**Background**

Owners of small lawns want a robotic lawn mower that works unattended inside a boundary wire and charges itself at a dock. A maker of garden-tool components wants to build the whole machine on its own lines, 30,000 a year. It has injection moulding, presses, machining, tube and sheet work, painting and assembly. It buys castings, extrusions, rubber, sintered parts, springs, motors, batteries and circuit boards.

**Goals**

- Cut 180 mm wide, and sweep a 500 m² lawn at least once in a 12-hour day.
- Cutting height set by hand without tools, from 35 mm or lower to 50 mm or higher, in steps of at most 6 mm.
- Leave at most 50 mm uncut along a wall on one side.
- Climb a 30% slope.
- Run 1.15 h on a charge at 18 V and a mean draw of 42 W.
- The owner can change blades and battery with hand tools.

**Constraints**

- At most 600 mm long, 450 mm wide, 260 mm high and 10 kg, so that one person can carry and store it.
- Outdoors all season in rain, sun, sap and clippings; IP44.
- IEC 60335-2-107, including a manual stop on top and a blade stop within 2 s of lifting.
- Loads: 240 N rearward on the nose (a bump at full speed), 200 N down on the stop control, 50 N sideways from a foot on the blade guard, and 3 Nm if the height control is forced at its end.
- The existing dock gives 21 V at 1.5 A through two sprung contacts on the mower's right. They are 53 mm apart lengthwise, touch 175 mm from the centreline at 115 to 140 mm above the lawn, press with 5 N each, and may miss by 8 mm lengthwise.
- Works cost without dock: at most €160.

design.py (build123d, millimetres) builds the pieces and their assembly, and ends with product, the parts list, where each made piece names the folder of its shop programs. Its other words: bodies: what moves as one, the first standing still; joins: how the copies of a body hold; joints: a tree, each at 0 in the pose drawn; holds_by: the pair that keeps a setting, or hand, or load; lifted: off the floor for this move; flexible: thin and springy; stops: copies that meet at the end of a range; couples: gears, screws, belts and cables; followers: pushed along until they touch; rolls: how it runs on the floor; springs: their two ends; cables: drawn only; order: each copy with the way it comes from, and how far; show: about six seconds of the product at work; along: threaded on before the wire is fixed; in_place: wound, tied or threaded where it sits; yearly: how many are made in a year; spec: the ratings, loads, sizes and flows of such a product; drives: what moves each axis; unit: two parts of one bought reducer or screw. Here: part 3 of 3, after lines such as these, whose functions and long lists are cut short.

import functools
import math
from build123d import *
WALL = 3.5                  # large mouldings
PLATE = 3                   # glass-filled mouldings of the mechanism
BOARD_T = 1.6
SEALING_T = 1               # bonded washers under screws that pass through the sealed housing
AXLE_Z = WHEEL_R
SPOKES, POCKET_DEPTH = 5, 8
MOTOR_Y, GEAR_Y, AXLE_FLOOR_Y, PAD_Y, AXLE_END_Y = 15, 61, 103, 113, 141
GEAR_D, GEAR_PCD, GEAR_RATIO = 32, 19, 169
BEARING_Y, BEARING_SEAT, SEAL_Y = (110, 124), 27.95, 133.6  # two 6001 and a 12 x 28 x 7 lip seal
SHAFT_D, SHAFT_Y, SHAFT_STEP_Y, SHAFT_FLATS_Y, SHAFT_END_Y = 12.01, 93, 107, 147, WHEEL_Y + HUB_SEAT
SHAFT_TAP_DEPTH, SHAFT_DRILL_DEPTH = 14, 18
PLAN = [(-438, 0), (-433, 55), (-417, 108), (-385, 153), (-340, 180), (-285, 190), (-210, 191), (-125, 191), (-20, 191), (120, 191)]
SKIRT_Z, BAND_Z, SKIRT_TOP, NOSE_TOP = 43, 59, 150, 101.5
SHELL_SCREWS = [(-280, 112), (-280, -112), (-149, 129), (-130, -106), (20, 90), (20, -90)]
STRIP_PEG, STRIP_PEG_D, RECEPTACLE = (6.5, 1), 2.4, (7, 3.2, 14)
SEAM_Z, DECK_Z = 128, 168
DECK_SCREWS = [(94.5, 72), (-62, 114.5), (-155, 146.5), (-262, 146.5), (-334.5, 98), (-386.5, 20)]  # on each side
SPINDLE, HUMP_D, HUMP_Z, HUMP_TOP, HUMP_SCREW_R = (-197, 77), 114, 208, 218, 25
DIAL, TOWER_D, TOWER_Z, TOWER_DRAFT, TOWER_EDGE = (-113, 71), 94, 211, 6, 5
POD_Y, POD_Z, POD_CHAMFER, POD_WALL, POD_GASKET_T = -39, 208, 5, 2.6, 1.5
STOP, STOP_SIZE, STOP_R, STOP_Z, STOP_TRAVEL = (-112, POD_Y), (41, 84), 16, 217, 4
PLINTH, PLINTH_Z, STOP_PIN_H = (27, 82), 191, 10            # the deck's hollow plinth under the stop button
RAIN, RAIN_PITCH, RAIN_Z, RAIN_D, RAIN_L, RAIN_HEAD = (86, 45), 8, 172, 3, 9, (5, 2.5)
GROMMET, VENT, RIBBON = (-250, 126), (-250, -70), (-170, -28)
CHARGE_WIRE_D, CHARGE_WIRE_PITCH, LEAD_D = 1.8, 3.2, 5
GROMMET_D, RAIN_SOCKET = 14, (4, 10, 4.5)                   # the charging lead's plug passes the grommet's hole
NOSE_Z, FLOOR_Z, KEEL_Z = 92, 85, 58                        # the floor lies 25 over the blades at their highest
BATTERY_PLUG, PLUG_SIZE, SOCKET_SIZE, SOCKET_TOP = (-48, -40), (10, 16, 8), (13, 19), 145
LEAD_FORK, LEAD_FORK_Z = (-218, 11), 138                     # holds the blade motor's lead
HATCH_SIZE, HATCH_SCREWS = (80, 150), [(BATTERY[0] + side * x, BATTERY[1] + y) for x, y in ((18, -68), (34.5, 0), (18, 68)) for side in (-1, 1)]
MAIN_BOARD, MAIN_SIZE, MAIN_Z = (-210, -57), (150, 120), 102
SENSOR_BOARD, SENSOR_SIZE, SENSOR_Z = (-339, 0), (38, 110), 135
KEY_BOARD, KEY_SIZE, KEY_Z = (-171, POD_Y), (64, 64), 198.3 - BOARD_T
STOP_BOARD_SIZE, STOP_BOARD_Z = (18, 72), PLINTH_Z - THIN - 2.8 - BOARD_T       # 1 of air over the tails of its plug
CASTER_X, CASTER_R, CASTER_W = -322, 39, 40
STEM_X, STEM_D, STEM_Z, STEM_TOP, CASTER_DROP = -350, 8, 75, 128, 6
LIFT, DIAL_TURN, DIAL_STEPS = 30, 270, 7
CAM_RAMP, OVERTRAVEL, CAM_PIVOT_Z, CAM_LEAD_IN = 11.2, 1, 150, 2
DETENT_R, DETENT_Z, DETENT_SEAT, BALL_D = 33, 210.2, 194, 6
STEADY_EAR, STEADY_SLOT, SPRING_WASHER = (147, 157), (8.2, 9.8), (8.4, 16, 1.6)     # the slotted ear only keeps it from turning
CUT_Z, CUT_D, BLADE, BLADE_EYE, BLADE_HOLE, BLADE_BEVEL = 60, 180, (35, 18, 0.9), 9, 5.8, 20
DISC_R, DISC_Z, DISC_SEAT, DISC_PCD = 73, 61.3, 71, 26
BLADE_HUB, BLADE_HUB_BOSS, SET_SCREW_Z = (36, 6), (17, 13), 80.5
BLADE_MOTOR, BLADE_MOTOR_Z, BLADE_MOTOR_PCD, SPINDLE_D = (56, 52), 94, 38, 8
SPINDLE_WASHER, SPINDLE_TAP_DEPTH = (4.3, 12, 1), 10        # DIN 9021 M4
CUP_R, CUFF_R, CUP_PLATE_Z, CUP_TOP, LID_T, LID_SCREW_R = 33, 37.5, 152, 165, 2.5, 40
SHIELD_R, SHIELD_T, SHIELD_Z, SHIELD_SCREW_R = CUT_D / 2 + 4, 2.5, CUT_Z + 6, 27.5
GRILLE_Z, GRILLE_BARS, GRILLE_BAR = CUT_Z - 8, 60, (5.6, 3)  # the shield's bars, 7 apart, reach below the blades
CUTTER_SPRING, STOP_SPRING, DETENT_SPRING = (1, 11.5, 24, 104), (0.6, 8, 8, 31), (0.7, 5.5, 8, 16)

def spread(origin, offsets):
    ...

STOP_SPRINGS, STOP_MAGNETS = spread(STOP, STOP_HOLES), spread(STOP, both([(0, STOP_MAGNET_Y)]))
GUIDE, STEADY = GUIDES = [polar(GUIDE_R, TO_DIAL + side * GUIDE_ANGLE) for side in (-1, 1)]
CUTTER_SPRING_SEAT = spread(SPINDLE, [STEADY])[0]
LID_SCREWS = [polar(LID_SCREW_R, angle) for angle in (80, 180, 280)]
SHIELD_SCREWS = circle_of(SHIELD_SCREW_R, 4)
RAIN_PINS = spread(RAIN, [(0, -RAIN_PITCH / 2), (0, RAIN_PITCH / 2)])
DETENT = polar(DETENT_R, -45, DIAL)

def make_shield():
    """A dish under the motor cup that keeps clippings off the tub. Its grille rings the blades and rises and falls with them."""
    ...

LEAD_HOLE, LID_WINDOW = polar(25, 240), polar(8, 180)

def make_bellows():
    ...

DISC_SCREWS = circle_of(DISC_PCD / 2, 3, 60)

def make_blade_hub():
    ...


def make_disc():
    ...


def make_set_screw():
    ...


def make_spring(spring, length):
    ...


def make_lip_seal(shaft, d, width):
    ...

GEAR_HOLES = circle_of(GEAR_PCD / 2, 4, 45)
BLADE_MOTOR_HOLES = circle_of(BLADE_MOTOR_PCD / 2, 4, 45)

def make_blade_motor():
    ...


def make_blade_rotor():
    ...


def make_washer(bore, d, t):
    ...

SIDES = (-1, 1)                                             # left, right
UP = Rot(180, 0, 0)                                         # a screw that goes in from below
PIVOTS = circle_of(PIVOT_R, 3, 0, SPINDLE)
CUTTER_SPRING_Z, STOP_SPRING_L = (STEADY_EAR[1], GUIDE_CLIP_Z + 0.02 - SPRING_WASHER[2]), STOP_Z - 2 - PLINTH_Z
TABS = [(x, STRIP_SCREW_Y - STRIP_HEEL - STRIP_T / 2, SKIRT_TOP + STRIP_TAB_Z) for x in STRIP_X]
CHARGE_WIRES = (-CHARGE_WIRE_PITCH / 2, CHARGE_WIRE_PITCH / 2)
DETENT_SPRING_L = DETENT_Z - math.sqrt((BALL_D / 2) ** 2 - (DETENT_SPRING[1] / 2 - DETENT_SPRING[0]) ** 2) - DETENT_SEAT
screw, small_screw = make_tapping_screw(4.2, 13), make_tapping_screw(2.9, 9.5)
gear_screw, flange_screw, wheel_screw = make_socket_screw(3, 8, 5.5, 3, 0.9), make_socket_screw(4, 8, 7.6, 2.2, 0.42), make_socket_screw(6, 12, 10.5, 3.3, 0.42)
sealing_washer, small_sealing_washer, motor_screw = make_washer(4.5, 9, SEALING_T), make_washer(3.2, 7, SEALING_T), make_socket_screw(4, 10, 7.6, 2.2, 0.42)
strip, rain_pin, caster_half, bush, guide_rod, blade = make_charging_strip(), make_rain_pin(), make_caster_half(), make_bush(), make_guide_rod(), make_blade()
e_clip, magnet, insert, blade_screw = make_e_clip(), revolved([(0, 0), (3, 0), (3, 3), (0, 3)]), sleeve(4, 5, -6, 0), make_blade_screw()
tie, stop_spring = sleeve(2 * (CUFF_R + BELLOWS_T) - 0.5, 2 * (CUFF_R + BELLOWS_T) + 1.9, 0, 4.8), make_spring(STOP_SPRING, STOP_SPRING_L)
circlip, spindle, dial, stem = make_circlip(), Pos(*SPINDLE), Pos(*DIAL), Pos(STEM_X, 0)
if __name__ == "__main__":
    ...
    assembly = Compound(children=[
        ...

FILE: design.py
        *[spindle * Pos(*at, CUP_TOP + LID_T) * small_screw for at in LID_SCREWS],  # Lid screw
        Pos(*CUTTER_SPRING_SEAT, CUTTER_SPRING_Z[0]) * make_spring(CUTTER_SPRING, CUTTER_SPRING_Z[1] - CUTTER_SPRING_Z[0]),  # Cutter spring-1
        Pos(*CUTTER_SPRING_SEAT, CUTTER_SPRING_Z[1]) * make_washer(*SPRING_WASHER),  # Spring washer-1
        spindle * make_bellows(),  # Bellows-1
        *[spindle * Pos(0, 0, z) * tie for z in (FLOOR_Z + WALL + 2, CUP_PLATE_Z - 4.9)],  # Bellows clip
        spindle * make_blade_motor(),  # Blade motor-1
        spindle * make_blade_rotor(),  # Blade rotor-1
        *[spindle * Pos(*at, BLADE_MOTOR_Z - PLATE) * UP * sealing_washer for at in BLADE_MOTOR_HOLES],  # Motor washer
        *[spindle * Pos(*at, BLADE_MOTOR_Z - PLATE - SEALING_T) * UP * motor_screw for at in BLADE_MOTOR_HOLES],  # Motor screw
        spindle * Pos(0, 0, BLADE_MOTOR_Z - PLATE) * UP * make_lip_seal(8, 18, 5),  # Spindle seal-1
        spindle * make_shield(),  # Cutter shield-1
        *[spindle * Pos(*at, FLOOR_Z - SHIELD_T) * UP * small_screw for at in SHIELD_SCREWS],  # Shield screw
        spindle * make_blade_hub(),  # Blade hub-1
        spindle * Pos(SPINDLE_D / 2 - 0.51 + 5, 0, SET_SCREW_Z) * Rot(0, 90, 0) * make_set_screw(),  # Set screw-1
        spindle * make_disc(),  # Blade disc-1
        *[spindle * Pos(*at, DISC_SEAT - PLATE) * UP * flange_screw for at in DISC_SCREWS],  # Disc screw
        spindle * Pos(0, 0, DISC_SEAT - PLATE) * UP * make_washer(*SPINDLE_WASHER),  # Spindle washer-1
        spindle * Pos(0, 0, DISC_SEAT - PLATE - SPINDLE_WASHER[2]) * UP * flange_screw,  # Spindle screw-1
        *[Pos(*at, DISC_Z) * UP * insert for at in PIVOTS],  # Blade insert
        *[Pos(*at, CUT_Z) * Rot(0, 0, 120 * k) * blade for k, at in enumerate(PIVOTS)],  # Blade
        *[Pos(*at, DISC_Z) * UP * blade_screw for at in PIVOTS],  # Blade screw
    ])


# ---------------------------------------------------------------- product

def made(folder, material, finish, **more):
    return {"folder": folder, "material": material, "finish": finish, **more}


def copies(name, count, first=1):
    return [f"{name}-{k}" for k in range(first, first + count)]


def step(names, way=None, travel=30):
    return {"put": [names] if isinstance(names, str) else names, **({"from": way, "travel": travel} if way else {})}


def tapped(d, pitch, holes, z0, z1):
    return [{"male": False, "d": d, "pitch": pitch, "from": [*at, z0], "to": [*at, z1]} for at in holes]


ABOVE, BELOW = [0, 0, 1], [0, 0, -1]
WHITE, GREY, BLACK, RED = "#f1f1ef plastic", "#3d3d3e plastic", "#262627 plastic", "#c8143c plastic"
SCREW, SMALL_SCREW = {"bought": "TAPPING 4.2x13 black zinc-nickel plated", "finish": "blackened steel"}, {"bought": "TAPPING 2.9x9.5"}
GEARMOTOR = "brushless motor 18 V 15 W with Hall sensors and three-stage planetary gearbox 32 mm 169:1, 13 mm spigot, hollow double-D output"
BLADE_DRIVE = "brushless motor 18 V 45 W 2800 rpm with Hall sensors, 8 mm shaft with a flat and an M4 end thread, in two 608 bearings"
BEARING = {"bought": "ball bearing 6001-2RS 12 x 28 x 8", "material": "steel", "finish": "steel"}
LOCKED = " with locking patch"
STAINLESS = {"material": "stainless steel 304", "finish": "stainless steel"}
BONDED = {"material": "steel", "finish": "zinc steel"}
NAMES = ("left", "right")
HUB_THREADS = [*tapped(4, 0.7, DISC_SCREWS, DISC_SEAT, DISC_SEAT + BLADE_HUB[1]),
               {"male": False, "d": 4, "pitch": 0.7, "from": [BLADE_HUB_BOSS[0] / 2, 0, SET_SCREW_Z], "to": [SPINDLE_D / 2 - 0.5, 0, SET_SCREW_Z]}]


def wheel_body(k):
    n = k + 1
    return [f"{name}-{n}" for name in ("Wheel", "Wheel driver", "Tread", "Wheel cover", "Wheel cap", "Wheel washer", "Wheel screw", "Wheel shaft", "Planet carrier")] + \
        copies("Wheel cover screw", SPOKES, SPOKES * k + 1) + copies("Bearing inner ring", 2, 2 * k + 1)


def axle_steps(k):
    n, out, inward_way = k + 1, [0, SIDES[k], 0], [0, -SIDES[k], 0]
    bearing = lambda i, way: step([f"Bearing outer ring-{2 * k + i}", f"Bearing inner ring-{2 * k + i}"], way, 60)
    return [{"group": f"{NAMES[k]} axle", "steps": [
        step(f"Axle housing-{n}"), step([f"{name}-{n}" for name in ("Gearhead", "Planet carrier", "Drive motor", "Drive rotor")], inward_way, 20), step(copies("Gearhead screw", 4, 4 * k + 1), out, 45),
        # The bearings go onto the shaft by their inner rings. The shaft then turns freely, so its flats find the gearhead's socket as the outer rings are pressed home.
        {"group": f"{NAMES[k]} shaft", "steps": [step(f"Wheel shaft-{n}"), bearing(1, inward_way), bearing(2, out)]}, step(f"@{NAMES[k]} shaft", out, 55),
        step(f"Circlip-{n}", out, 50), step(f"Axle seal-{n}", out, 50), step(f"Axle O-ring-{n}", inward_way, 105)]},
        step(f"@{NAMES[k]} axle", out, 115), step(copies("Axle screw", 4, 4 * k + 1), out)]


def wheel_steps(k):
    n, out, inward_way = k + 1, [0, SIDES[k], 0], [0, -SIDES[k], 0]
    return [{"group": f"{NAMES[k]} wheel", "steps": [
        step(f"Wheel driver-{n}"), step(f"Wheel-{n}", out), {"put": [f"Tread-{n}"], "in_place": "poured"},     # injected round the wheel in a second mould
        step(f"Wheel cover-{n}", inward_way), step(copies("Wheel cover screw", SPOKES, SPOKES * k + 1), inward_way)]},
        step(f"@{NAMES[k]} wheel", out, 60), step(f"Wheel washer-{n}", out), step(f"Wheel screw-{n}", out), step(f"Wheel cap-{n}", out)]


def lead(d, finish, *points):
    """A cable through (point, direction) on the chassis, or (body, point, direction)."""
    return {"d": d, "finish": finish, "through": [list(p) if len(p) == 3 else ["chassis", *p] for p in points]}


# Plugs on the main board, from its middle
PLUGS = {"battery": (66, 34), "charge": (66, 13), "left motor": (65, -38), "right motor": (65, -11), "blade motor": (-11.5, 35), "display": (12, -8), "sensors": (-68, -2), "rain": (16, -54), "stop": (12, -23)}
KEY_PLUG, SENSOR_PLUG = (-25.5, 0), (13, -12)


def plug(name):
    return [*spread(MAIN_BOARD, [PLUGS[name]])[0], MAIN_Z + BOARD_T + 1]


FORWARD, REARWARD, LEFT, RIGHT = [-1, 0, 0], [1, 0, 0], [0, -1, 0], [0, 1, 0]
LEAD_AT = spread(SPINDLE, [LEAD_HOLE])[0]

product = {
    "name": "Robotic lawn mower",
    "yearly": 30000,
    "pieces": {
        "Tub": made("tub", "PP-GF30", BLACK), "Deck": made("deck", "ASA", BLACK), "Shell": made("shell", "ASA", WHITE), "Skirt": made("skirt", "ASA", GREY),
        "Side guard": made("side_guard", "PP", RED),
        "Hump cap": made("hump_cap", "ASA", BLACK), "Ribbed cover": made("ribbed_cover", "ASA", BLACK),
        "Charging strip": made("charging_strip", "phosphor bronze", "phosphor bronze"), "Rain pin": made("rain_pin", "stainless steel 304", "stainless steel"),
        "Control pod": made("control_pod", "ASA", BLACK), "Pod gasket": made("pod_gasket", "foam", "black foam"), "Keypad overlay": made("keypad_overlay", "PET", "#161618 clear", flexible=True),
        "Stop button": made("stop_button", "ASA", "#d0202f plastic"), "Stop spring": made("stop_spring", "stainless steel 304", "stainless steel"),
        "Main board": made("main_board", "FR4", "green plastic"), "Sensor board": made("sensor_board", "FR4", "green plastic"), "Display board": made("display_board", "FR4", "green plastic"),
        "Stop board": made("stop_board", "FR4", "green plastic"), "Battery pad": made("battery_pad", "foam", "black foam"),
        "Battery hatch": made("battery_hatch", "PP-GF30", BLACK), "Hatch gasket": made("hatch_gasket", "foam", "black foam"),
        "Axle housing": made("axle_housing", "PA6-GF30", BLACK), "Wheel shaft": made("wheel_shaft", "stainless steel 303", "stainless steel", threads=tapped(6, 1, [(0, 0)], SHAFT_END_Y, SHAFT_END_Y - SHAFT_TAP_DEPTH)),
        "Wheel driver": made("wheel_driver", "sintered stainless steel", "stainless steel"),
        "Wheel": made("wheel", "PP-GF30", BLACK), "Tread": made("tread", "TPE", "#c8143c rubber"), "Wheel cover": made("wheel_cover", "PP-GF30", BLACK), "Wheel cap": made("wheel_cap", "PP", BLACK),
        "Caster stem": made("caster_stem", "stainless steel 304", "stainless steel"),
        "Caster fork": made("caster_fork", "PA6-GF30", BLACK), "Caster wheel half": made("caster_wheel_half", "PP", "#1c1c1d plastic"), "Caster pin": made("caster_pin", "stainless steel 304", "stainless steel"),
        "Height cam": made("height_cam", "acetal (POM)", "white plastic"), "Dial": made("dial", "ASA", GREY), "Scale ring": made("scale_ring", "ASA", "#d0202f plastic"), "Dial cap": made("dial_cap", "PP", BLACK),
        "Detent spring": made("detent_spring", "stainless steel 304", "stainless steel"), "Guide rod": made("guide_rod", "stainless steel 304", "stainless steel"),
        "Motor cup": made("motor_cup", "PA6-GF30", BLACK), "Cup lid": made("cup_lid", "PA6-GF30", BLACK), "Cutter spring": made("cutter_spring", "stainless steel 304", "stainless steel"),
        "Bellows": made("bellows", "rubber EPDM", "black rubber"), "Blade hub": made("blade_hub", "aluminium 6061-T6", "aluminium", threads=HUB_THREADS),
        "Blade disc": made("blade_disc", "PA6-GF30", BLACK),
        "Blade": made("blade", "stainless steel 420", "stainless steel"), "Cutter shield": made("cutter_shield", "PP-GF30", BLACK),

        **dict.fromkeys(["Deck screw", "Shell screw", "Skirt screw", "Guard screw", "Cover screw", "Pod screw", "Hatch screw", "Axle screw", "Wheel cover screw"], SCREW),
        **dict.fromkeys(["Cap screw", "Display screw", "Board screw", "Stop board screw", "Socket screw", "Lid screw", "Shield screw"], SMALL_SCREW),
        **{name: {"bought": size + LOCKED, **STAINLESS} for name, size in (("Gearhead screw", "ISO4762 M3x8"), ("Motor screw", "ISO7380 M4x10"), ("Disc screw", "ISO7380 M4x8"),
                                                              ("Spindle screw", "ISO7380 M4x8"), ("Set screw", "ISO4026 M4x5"), ("Wheel screw", "ISO7380 M6x12"))},
        **{name: {"bought": f"wide washer DIN 9021 {size}", **STAINLESS} for name, size in (("Wheel washer", "M6"), ("Dial washer", "M5"), ("Spindle washer", "M4"))},
        **dict.fromkeys(["Deck washer", "Motor washer"], {"bought": "bonded sealing washer 4.5 x 9 x 1, steel with NBR lip", **BONDED}),
        "Cap washer": {"bought": "bonded sealing washer 3.2 x 7 x 1, steel with NBR lip", **BONDED},
        "Strip screw": {"bought": "TAPPING 2.9x9.5 stainless A2", **STAINLESS}, "Spring washer": {"bought": "ISO7089 M8"},
        "Strip receptacle": {"bought": "insulated crimp receptacle 4.8 x 0.8, tinned and greased", "material": "PA6", "finish": "white plastic"},
        "Rain socket": {"bought": "crimp socket contact for a 3 mm pin, tinned", "material": "phosphor bronze", "finish": "tin"},
        "Stem cap": {"bought": "rubber end cap for 17 mm tube, 25 long", "material": "rubber EPDM", "finish": "black rubber"},
        "Dial screw": {"bought": "TAPPING 4.2x16"}, "E-clip": {"bought": "DIN6799 7", **STAINLESS}, "Blade insert": {"bought": "INSERT M4x6"},
        "Blade screw": {"bought": "stainless mower blade shoulder screw M4" + LOCKED, **STAINLESS, "threads": [{"male": True, "d": 4, "pitch": 0.7, "from": [0, 0, 0], "to": [0, 0, -6]}]},
        "Bearing inner ring": BEARING, "Bearing outer ring": BEARING, "Detent ball": {"bought": "BALL 6", "material": "stainless steel 420"},
        "Axle O-ring": {"bought": "ORING 33x1.5"}, "Dial O-ring": {"bought": "ORING 10.6x2"}, "Stop magnet": {"bought": "MAGNET 6x3"}, "Lift magnet": {"bought": "MAGNET 6x3"},
        "Axle seal": {"bought": "radial shaft seal 12 x 28 x 7 NBR", "material": "rubber NBR", "finish": "black rubber", "grams": 5},
        "Spindle seal": {"bought": "radial shaft seal 8 x 18 x 5 NBR", "material": "rubber NBR", "finish": "black rubber", "grams": 2},
        "Housing seal": {"bought": "closed-cell EPDM foam cord 3.5 mm, joined to a ring", "material": "foam", "finish": "light grey foam"},
        **dict.fromkeys(["Caster bush", "Guide bush"], {"bought": "flanged polymer plain bearing 8 x 10 x 10", "material": "acetal (POM)", "finish": "dark grey plastic"}),
        "Battery socket": {"bought": "keyed battery connector, 3 poles, 10 A, with screw ears", "material": "PA6", "finish": "white plastic"},
        "Circlip": {"bought": "internal circlip DIN 472 28 x 1.2", "material": "spring steel", "finish": "blackened steel", "flexible": True},
        "Grommet": {"bought": "pull-through grommet 14 mm EPDM, moulded on the two-wire charging lead", "material": "rubber EPDM", "finish": "black rubber"},
        "Vent": {"bought": "snap-in membrane vent 6 mm", "material": "TPE", "finish": "black plastic"},
        "Bellows clip": {"bought": "cable tie clip 4.8 x 300", "material": "PA6", "finish": "white plastic", "flexible": True},
        "Battery": {"bought": "lithium-ion battery pack 5S 18 V (20 V max) 2.9 Ah with protection, thermistor and a recessed grip", "material": "ABS", "finish": "black plastic", "grams": 400},
        "Drive motor": {"bought": GEARMOTOR, "material": "steel", "finish": "zinc steel", "grams": 175},
        "Drive rotor": {"bought": GEARMOTOR, "material": "steel", "finish": "steel", "grams": 50},
        "Gearhead": {"bought": GEARMOTOR, "material": "steel", "finish": "steel", "grams": 125, "threads": tapped(3, 0.5, GEAR_HOLES, AXLE_FLOOR_Y, AXLE_FLOOR_Y - 6.5)},
        "Planet carrier": {"bought": GEARMOTOR, "material": "steel", "finish": "steel", "grams": 105},
        "Blade motor": {"bought": BLADE_DRIVE, "material": "steel", "finish": "zinc steel", "grams": 480, "threads": tapped(4, 0.7, BLADE_MOTOR_HOLES, BLADE_MOTOR_Z, BLADE_MOTOR_Z + 7)},
        "Blade rotor": {"bought": BLADE_DRIVE, "material": "steel", "finish": "steel", "grams": 170, "threads": tapped(4, 0.7, [(0, 0)], DISC_SEAT - PLATE, DISC_SEAT - PLATE + SPINDLE_TAP_DEPTH)},
    },
    "bodies": {
        "chassis": ["Tub-1"],
        **{f"{name} wheel": wheel_body(k) for k, name in enumerate(NAMES)},
        **{f"{name} rotor": [f"Drive rotor-{k + 1}"] for k, name in enumerate(NAMES)},
        "caster": ["Caster stem-1", "Caster fork-1", "Caster pin-1", "E-clip-1", "E-clip-2", "Lift magnet-1"],
        "caster wheel": copies("Caster wheel half", 2),
        "dial": ["Height cam-1", "Dial-1", "Scale ring-1", "Dial cap-1", "Dial washer-1", "Dial screw-1"],
        "detent": ["Detent ball-1"],
        "cutter": ["Motor cup-1", *copies("Guide bush", 2), "Cup lid-1", *copies("Lid screw", 3), "Blade motor-1", *copies("Motor washer", 4), *copies("Motor screw", 4), "Spindle seal-1", "Bellows clip-2", "Cutter shield-1", *copies("Shield screw", 4)],
        "disc": ["Blade rotor-1", "Blade hub-1", "Set screw-1", "Blade disc-1", *copies("Disc screw", 3), "Spindle washer-1", "Spindle screw-1", *copies("Blade insert", 3), *copies("Blade screw", 3)],
        **{f"blade {n}": [f"Blade-{n}"] for n in (1, 2, 3)},
        "stop button": ["Stop button-1", *copies("Stop magnet", 2)],
    },
    "joins": [
        *[[name, "Deck-1", "press"] for name in copies("Rain pin", 2)],         # knurled, and potted from below
        ["Grommet-1", "Deck-1", "snap"], ["Vent-1", "Deck-1", "snap"],
        ["Keypad overlay-1", "Control pod-1", "glue"], ["Pod gasket-1", "Deck-1", "glue"], ["Battery pad-1", "Battery-1", "glue"],
        *[[name, "Stop button-1", "glue"] for name in copies("Stop magnet", 2)], ["Lift magnet-1", "Caster stem-1", "glue"],
        *[[f"Bearing outer ring-{k + 1}", f"Axle housing-{k // 2 + 1}", "press"] for k in range(4)], *[[f"Bearing inner ring-{k + 1}", f"Wheel shaft-{k // 2 + 1}", "press"] for k in range(4)],
        *[join for n in (1, 2) for join in ([f"Axle seal-{n}", f"Axle housing-{n}", "press"], [f"Tread-{n}", f"Wheel-{n}", "overmould"], [f"Wheel cap-{n}", f"Wheel washer-{n}", "snap"],
                                            [f"Wheel-{n}", f"Wheel driver-{n}", "overmould"], [f"Strip receptacle-{n}", f"Charging strip-{n}", "press"], [f"Rain socket-{n}", f"Rain pin-{n}", "press"],
                                            [f"Caster bush-{n}", "Tub-1", "press"], [f"Guide rod-{n}", "Tub-1", "press"])],
        *[[name, "Motor cup-1", "press"] for name in copies("Guide bush", 2)], ["Stem cap-1", "Tub-1", "press"],
        ["Caster stem-1", "Caster fork-1", "press"], ["Caster wheel half-1", "Caster wheel half-2", "weld"],
        ["Scale ring-1", "Dial-1", "glue"], ["Dial cap-1", "Dial washer-1", "snap"], ["Spindle seal-1", "Motor cup-1", "press"],
        ["Bellows clip-1", "Bellows-1", "clamp"],                               # the second clip clamps the other cuff on the motor cup in the same way
        *[[f"Blade insert-{n}", "Blade disc-1", "press"] for n in (1, 2, 3)],   # knurled inserts, melted in
    ],
    "joints": [
        *[{"name": f"{name} {part}", "type": "hinge", "on": "chassis", "moves": f"{name} {part}", "at": [0, SIDES[k] * y, AXLE_Z], "axis": [0, -1, 0]}
          for k, name in enumerate(NAMES) for part, y in (("wheel", BEARING_Y[1]), ("rotor", GEAR_Y - 20))],
        {"name": "caster", "type": "turn-slide", "on": "chassis", "moves": "caster", "at": [STEM_X, 0, NOSE_Z + 12], "axis": ABOVE, "range": [-CASTER_DROP, 0], "lifted": True},
        {"name": "caster wheel", "type": "hinge", "on": "caster", "moves": "caster wheel", "at": [CASTER_X, 0, CASTER_R], "axis": [0, -1, 0]},
        {"name": "dial", "type": "hinge", "on": "chassis", "moves": "dial", "at": [*DIAL, TOWER_Z - 5], "axis": ABOVE, "range": [-DIAL_TURN, 0], "holds_by": ["Detent ball-1", "Dial-1"]},
        {"name": "detent", "type": "slide", "on": "chassis", "moves": "detent", "at": [*DETENT, DETENT_Z], "axis": ABOVE, "range": [-1.5, 0]},     # the ball also rolls
        {"name": "height", "type": "slide", "on": "chassis", "moves": "cutter", "at": [*spread(SPINDLE, GUIDES)[0], CUP_PLATE_Z], "axis": ABOVE, "range": [-LIFT - OVERTRAVEL, OVERTRAVEL]},
        {"name": "spindle", "type": "hinge", "on": "cutter", "moves": "disc", "at": [*SPINDLE, BLADE_MOTOR_Z], "axis": ABOVE},
        *[{"name": f"blade {k + 1}", "type": "hinge", "on": "disc", "moves": f"blade {k + 1}", "at": [*at, CUT_Z + 0.5], "axis": ABOVE} for k, at in enumerate(PIVOTS)],
        {"name": "stop", "type": "slide", "on": "chassis", "moves": "stop button", "at": [*STOP, POD_Z], "axis": ABOVE, "range": [-STOP_TRAVEL, 0]},
    ],
    "stops": [
        {"joint": "dial", "at": 0, "between": ["Dial-1", "Deck-1"]}, {"joint": "dial", "at": -DIAL_TURN, "between": ["Dial-1", "Deck-1"]},
        {"joint": "stop", "at": 0, "between": ["Stop button-1", "Control pod-1"]}, {"joint": "stop", "at": -STOP_TRAVEL, "between": ["Stop button-1", "Deck-1"]},
    ],
    "couples": [{"follows": f"{name} rotor", "drive": f"{name} wheel", "ratio": GEAR_RATIO, "between": [f"Drive rotor-{k + 1}", f"Planet carrier-{k + 1}"], "unit": True} for k, name in enumerate(NAMES)],
    "followers": [{"joint": "height", "between": ["Motor cup-1", "Height cam-1"], "toward": -1}, {"joint": "detent", "between": ["Detent ball-1", "Dial-1"], "toward": 1}],
    "drives": [
        *[{"joint": f"{name} wheel", "by": [f"Drive motor-{k + 1}", f"Drive rotor-{k + 1}"], "rated": 2.5, "peak": 4.5, "speed": 200} for k, name in enumerate(NAMES)],
        {"joint": "spindle", "by": ["Blade motor-1", "Blade rotor-1"], "rated": 0.15, "peak": 0.3, "speed": 16800},
    ],
    "rolls": {"along": FORWARD, "wheels": [["left wheel", "Tread-1"], ["right wheel", "Tread-2"], ["caster wheel", *copies("Caster wheel half", 2)]]},
    "springs": [
        {"copy": "Cutter spring-1", "from": ["cutter", [*CUTTER_SPRING_SEAT, CUTTER_SPRING_Z[0]]], "to": ["chassis", [*CUTTER_SPRING_SEAT, CUTTER_SPRING_Z[1]]]},
        {"copy": "Detent spring-1", "from": ["chassis", [*DETENT, DETENT_SEAT]], "to": ["detent", [*DETENT, DETENT_SEAT + DETENT_SPRING_L]]},
        *[{"copy": f"Stop spring-{k + 1}", "from": ["chassis", [*at, PLINTH_Z]], "to": ["stop button", [*at, PLINTH_Z + STOP_SPRING_L]]} for k, at in enumerate(STOP_SPRINGS)],
        {"copy": "Bellows-1", "from": ["chassis", [*SPINDLE, FLOOR_Z + WALL]], "to": ["cutter", [*SPINDLE, CUP_PLATE_Z]]},     # a boot that only folds and does no work as a spring
    ],
    # Rails: battery 18 V (15 to 21), 2.4 A mean and 9 A peak, through a 10 A fuse and the main transistor, which the first key switches on and the processor holds.
    # From it: the three bridges, through a second transistor; 12 V 0.1 A for the blade's controller; 5 V 1 A for Hall sensors, display and buzzer; 3.3 V 0.5 A for processor, radio, inertial
    # unit, pickups and stop board. The dock gives 21 V 1.5 A through the strips, a 3 A fuse, a diode, the charge transistor and a shunt; the processor reads dock, current and thermistor.
    # Wheel motors: one bridge chip each, 1 A rated, limited at 1.65 A (4.5 N m). Blade motor: three pairs of 35 to 50 A transistors, 3 A rated, limited at 5.6 A (0.3 N m).
    # Each motor has one lead of three phases and five Hall wires. There are no friction brakes: a bridge brakes by shorting the windings.
    # Stop: two channels on a four-core lead. Either magnet of the button, or any broken wire, clears a latch, which brakes all three bridges and opens their supply until the mower is started again.
    # Lift: the caster's magnet holds a Hall switch on the sensor board, whose lead also carries the two boundary-wire pickups; it brakes the blade alone.
    # A lifted tail shows as tilt and as wheels that draw no current: the processor then clears the same latch, as it does when the boundary wire is lost. Rain pins: an analogue input.
    # The leads from the deck are 150 mm longer than drawn, so that it lifts off far enough to unplug them
    "cables": [
        lead(LEAD_D, "red rubber", ([BATTERY_PLUG[0] - SOCKET_SIZE[0] / 2, BATTERY_PLUG[1], SOCKET_TOP - 3], FORWARD), ([-112, -26, 140], [-1, 0.2, -0.4]), (plug("battery"), BELOW)),
        lead(LEAD_D, "black rubber", ([0, -MOTOR_Y, AXLE_Z + 6], RIGHT), ([0, 0, 128], ABOVE), ([-6, -40, 148], [-0.4, -1, 0]), ([-56, -78, 146], FORWARD), ([-116, -88, 142], [-1, 0, -0.4]), (plug("left motor"), BELOW)),
        lead(LEAD_D, "black rubber", ([8, MOTOR_Y, AXLE_Z], LEFT), ([10, 0, 124], ABOVE), ([-18, 2, 146], FORWARD), ([-70, -14, 143], [-1, -0.6, 0]), ([-116, -58, 138], [-1, -0.3, -0.4]), (plug("right motor"), BELOW)),
        lead(LEAD_D, "black rubber", ("cutter", [*LEAD_AT, BLADE_MOTOR_Z + BLADE_MOTOR[1]], ABOVE), ("cutter", [*LEAD_AT, CUP_TOP + 6], ABOVE), ("cutter", [LEAD_AT[0] - 4, LEAD_AT[1] - 14, CUP_TOP + 21], [-0.3, -1, 0]),
             ([-217, 28, 160], [0, -0.1, -1]), ([*LEAD_FORK, LEAD_FORK_Z], LEFT), (plug("blade motor"), BELOW)),
        lead(4, "grey rubber", ([*spread(KEY_BOARD, [KEY_PLUG])[0], KEY_Z - 1], BELOW), ([-183, POD_Y + 5, 179], [1, 0.4, -0.2]), ([*RIBBON, DECK_Z - 2], BELOW), ([-182, -46, 138], [-0.4, -0.4, -1]), (plug("display"), BELOW)),
        lead(4, "grey rubber", ([*STOP, STOP_BOARD_Z - 1], BELOW), ([-118, -46, 154], [-0.6, -0.5, -1]), ([-172, -72, 134], [-1, -0.2, -0.5]), (plug("stop"), BELOW)),
        lead(4, "grey rubber", ([*spread(SENSOR_BOARD, [SENSOR_PLUG])[0], SENSOR_Z + BOARD_T + 1], ABOVE), ([-313, -16, 151], [1, -0.4, 0]), ([-288, -40, 138], [0.7, -0.8, -1]), (plug("sensors"), BELOW)),
        *[lead(CHARGE_WIRE_D, finish, ([x, y, z + RECEPTACLE[2]], ABOVE), ([x - 14, 147 + 2 * d, 177], FORWARD), ([-232, 143 + 2 * d, 177], [-1, -0.6, 0]),
               ([GROMMET[0] + d, GROMMET[1], DECK_Z + 2], BELOW), ([GROMMET[0] + d, GROMMET[1], 154], BELOW), ([-256 + d, 90, 128], LEFT), ([-250 + d, 34, 126], [0.5, -1, 0]),
               ([LEAD_FORK[0], 23 + d, 122], [1, -0.2, 0]), ([-164, -12 + d, 132], [1, -1, 0]), (plug("charge"), BELOW))
          for (x, y, z), d, finish in zip(TABS, CHARGE_WIRES, ("red rubber", "black rubber"))],
        *[lead(1.4, "blue rubber", ([*at, RAIN_Z - RAIN_L + RAIN_SOCKET[2] - RAIN_SOCKET[1]], BELOW), ([72, at[1] - 8, 146], [-1, -0.8, 0]), ([20, at[1] - 108, 152], [-1, -0.6, 0]), ([-60, at[1] - 137, 152], FORWARD),
               ([-160, at[1] - 152, 140], [-1, 0, -0.4]), (plug("rain"), BELOW)) for at in RAIN_PINS],
    ],
    "order": [
        step("Tub-1"), step("Caster bush-1", BELOW), step("Caster bush-2", ABOVE), step(copies("Guide rod", 2), ABOVE), step("Battery socket-1", ABOVE), step(copies("Socket screw", 2), ABOVE),
        *axle_steps(0), *axle_steps(1),

        {"group": "caster", "steps": [
            step("Caster fork-1"), step("Caster stem-1", ABOVE), step("Lift magnet-1", ABOVE),
            {"group": "caster wheel", "steps": [step("Caster wheel half-1"), step("Caster wheel half-2", LEFT)]}, step("@caster wheel", BELOW, 60),
            step("Caster pin-1", LEFT, 65), step("E-clip-1", BELOW, 15)]},
        step("@caster", BELOW, 60), step("E-clip-2", REARWARD, 12), step("Stem cap-1", ABOVE),
        step("Height cam-1", ABOVE, 70),
        {"group": "cutter", "steps": [
            step("Motor cup-1"), step("Guide bush-1", BELOW), step("Guide bush-2", ABOVE),
            step(["Blade motor-1", "Blade rotor-1"], ABOVE, 105), step(copies("Motor washer", 4), BELOW), step(copies("Motor screw", 4), BELOW), step("Spindle seal-1", BELOW), step("Blade hub-1", BELOW),
            step("Set screw-1", REARWARD, 15), step("Cup lid-1", ABOVE), step(copies("Lid screw", 3), ABOVE), step("Bellows-1", BELOW, 90), {"put": ["Bellows clip-2"], "in_place": "tied"}]},
        step("@cutter", ABOVE, 160), {"put": ["Bellows clip-1"], "in_place": "tied"}, step("Cutter spring-1", ABOVE, 50), step("Spring washer-1", ABOVE), step(copies("E-clip", 2, 3), REARWARD, 12),
        step("Main board-1", ABOVE, 60), step("Sensor board-1", ABOVE), step(copies("Board screw", 8), ABOVE), step("Housing seal-1", ABOVE, 100),
        {"group": "top", "steps": [
            step("Deck-1"), step(copies("Rain pin", 2), ABOVE), step(copies("Rain socket", 2), BELOW), step("Vent-1", ABOVE), step("Hump cap-1", ABOVE), step(copies("Cap washer", 3), BELOW), step(copies("Cap screw", 3), BELOW),
            step("Ribbed cover-1", ABOVE), step(copies("Deck washer", 2, len(SHELL_SCREWS) + 1), BELOW), step(copies("Cover screw", 2), BELOW),
            step("Stop board-1", BELOW, 70), step(copies("Stop board screw", 2), BELOW), step("Pod gasket-1", ABOVE, 40), step(copies("Stop spring", 2), ABOVE),
            {"group": "pod", "steps": [
                step("Control pod-1"), step("Keypad overlay-1", ABOVE), {"group": "stop button", "steps": [step("Stop button-1"), step(copies("Stop magnet", 2), BELOW)]}, step("@stop button", BELOW, 60),
                step("Display board-1", BELOW, 40), step(copies("Display screw", 4), BELOW)]},
            step("@pod", ABOVE, 60), step(copies("Pod screw", 4), BELOW),
            {"group": "body", "steps": [
                step("Skirt-1"), step(copies("Charging strip", 2), ABOVE, 50), step(copies("Strip screw", 2), ABOVE), step(copies("Strip receptacle", 2), ABOVE),
                step("Side guard-1", BELOW, 40), step(copies("Guard screw", 2), BELOW),
                step("Shell-1", ABOVE, 180), step(copies("Skirt screw", 6), BELOW)]},
            step("@body", ABOVE, 190), step("Grommet-1", ABOVE, 7),             # the lead's plug goes through the deck first, and draws the grommet in after it
            step(copies("Deck washer", len(SHELL_SCREWS)), BELOW), step(copies("Shell screw", len(SHELL_SCREWS)), BELOW)]},
        step("@top", ABOVE, 200), step(copies("Deck screw", 2 * len(DECK_SCREWS)), BELOW),
        step("Dial O-ring-1", ABOVE), step("Detent spring-1", ABOVE), step("Detent ball-1", ABOVE), step("Dial-1", ABOVE), step("Dial washer-1", ABOVE), step("Dial screw-1", ABOVE),
        step("Scale ring-1", ABOVE), step("Dial cap-1", ABOVE),
        step("Cutter shield-1", BELOW, 50), step(copies("Shield screw", 4), BELOW),
        {"group": "disc", "steps": [step("Blade disc-1"), step(copies("Blade insert", 3), BELOW), step(copies("Blade", 3), BELOW), step(copies("Blade screw", 3), BELOW)]},
        step("@disc", BELOW, 50), step(copies("Disc screw", 3), BELOW), step("Spindle washer-1", BELOW), step("Spindle screw-1", BELOW),
        *wheel_steps(0), *wheel_steps(1),
        {"group": "battery", "steps": [step("Battery-1"), step("Battery pad-1", ABOVE)]}, step("@battery", BELOW, 100),
        {"group": "hatch", "steps": [step("Battery hatch-1"), step("Hatch gasket-1", ABOVE)]}, step("@hatch", BELOW), step(copies("Hatch screw", len(HATCH_SCREWS)), BELOW),
    ],
    "show": [
        {"move": {"dial": -180}, "seconds": 1},
        {"move": {"roll": 450, "spindle": 2880}, "seconds": 2.5, "steady": True},
        {"move": {"roll": 330, "spindle": 4320, "caster.turn": 180}, "seconds": 1.2},
        {"move": {"stop": -STOP_TRAVEL}, "seconds": 0.4},
        {"move": {"stop": 0, "dial": 0}, "seconds": 1},
    ],
    "spec": {"size": [542, 401, 236], "grams": 8800, "volts": 18, "watts": 42, "run_hours": 1.15,
             "ip": 44,
             "loads": [*({"joint": f"{name} wheel", "newton_metres": 4.5} for name in NAMES), {"joint": "dial", "newton_metres": 3},
                       {"on": "Stop button-1", "newtons": 200, "way": BELOW, "at": [*STOP, STOP_Z]},
                       {"on": "Cutter shield-1", "newtons": 50, "way": LEFT, "at": [SPINDLE[0], SPINDLE[1] + SHIELD_R + GRILLE_BAR[0], CUT_Z]},     # a foot against the grille
                       {"on": "Skirt-1", "newtons": 240, "way": REARWARD, "at": [*PLAN[0], BAND_Z - 5]}]},     # a bump at full speed
}
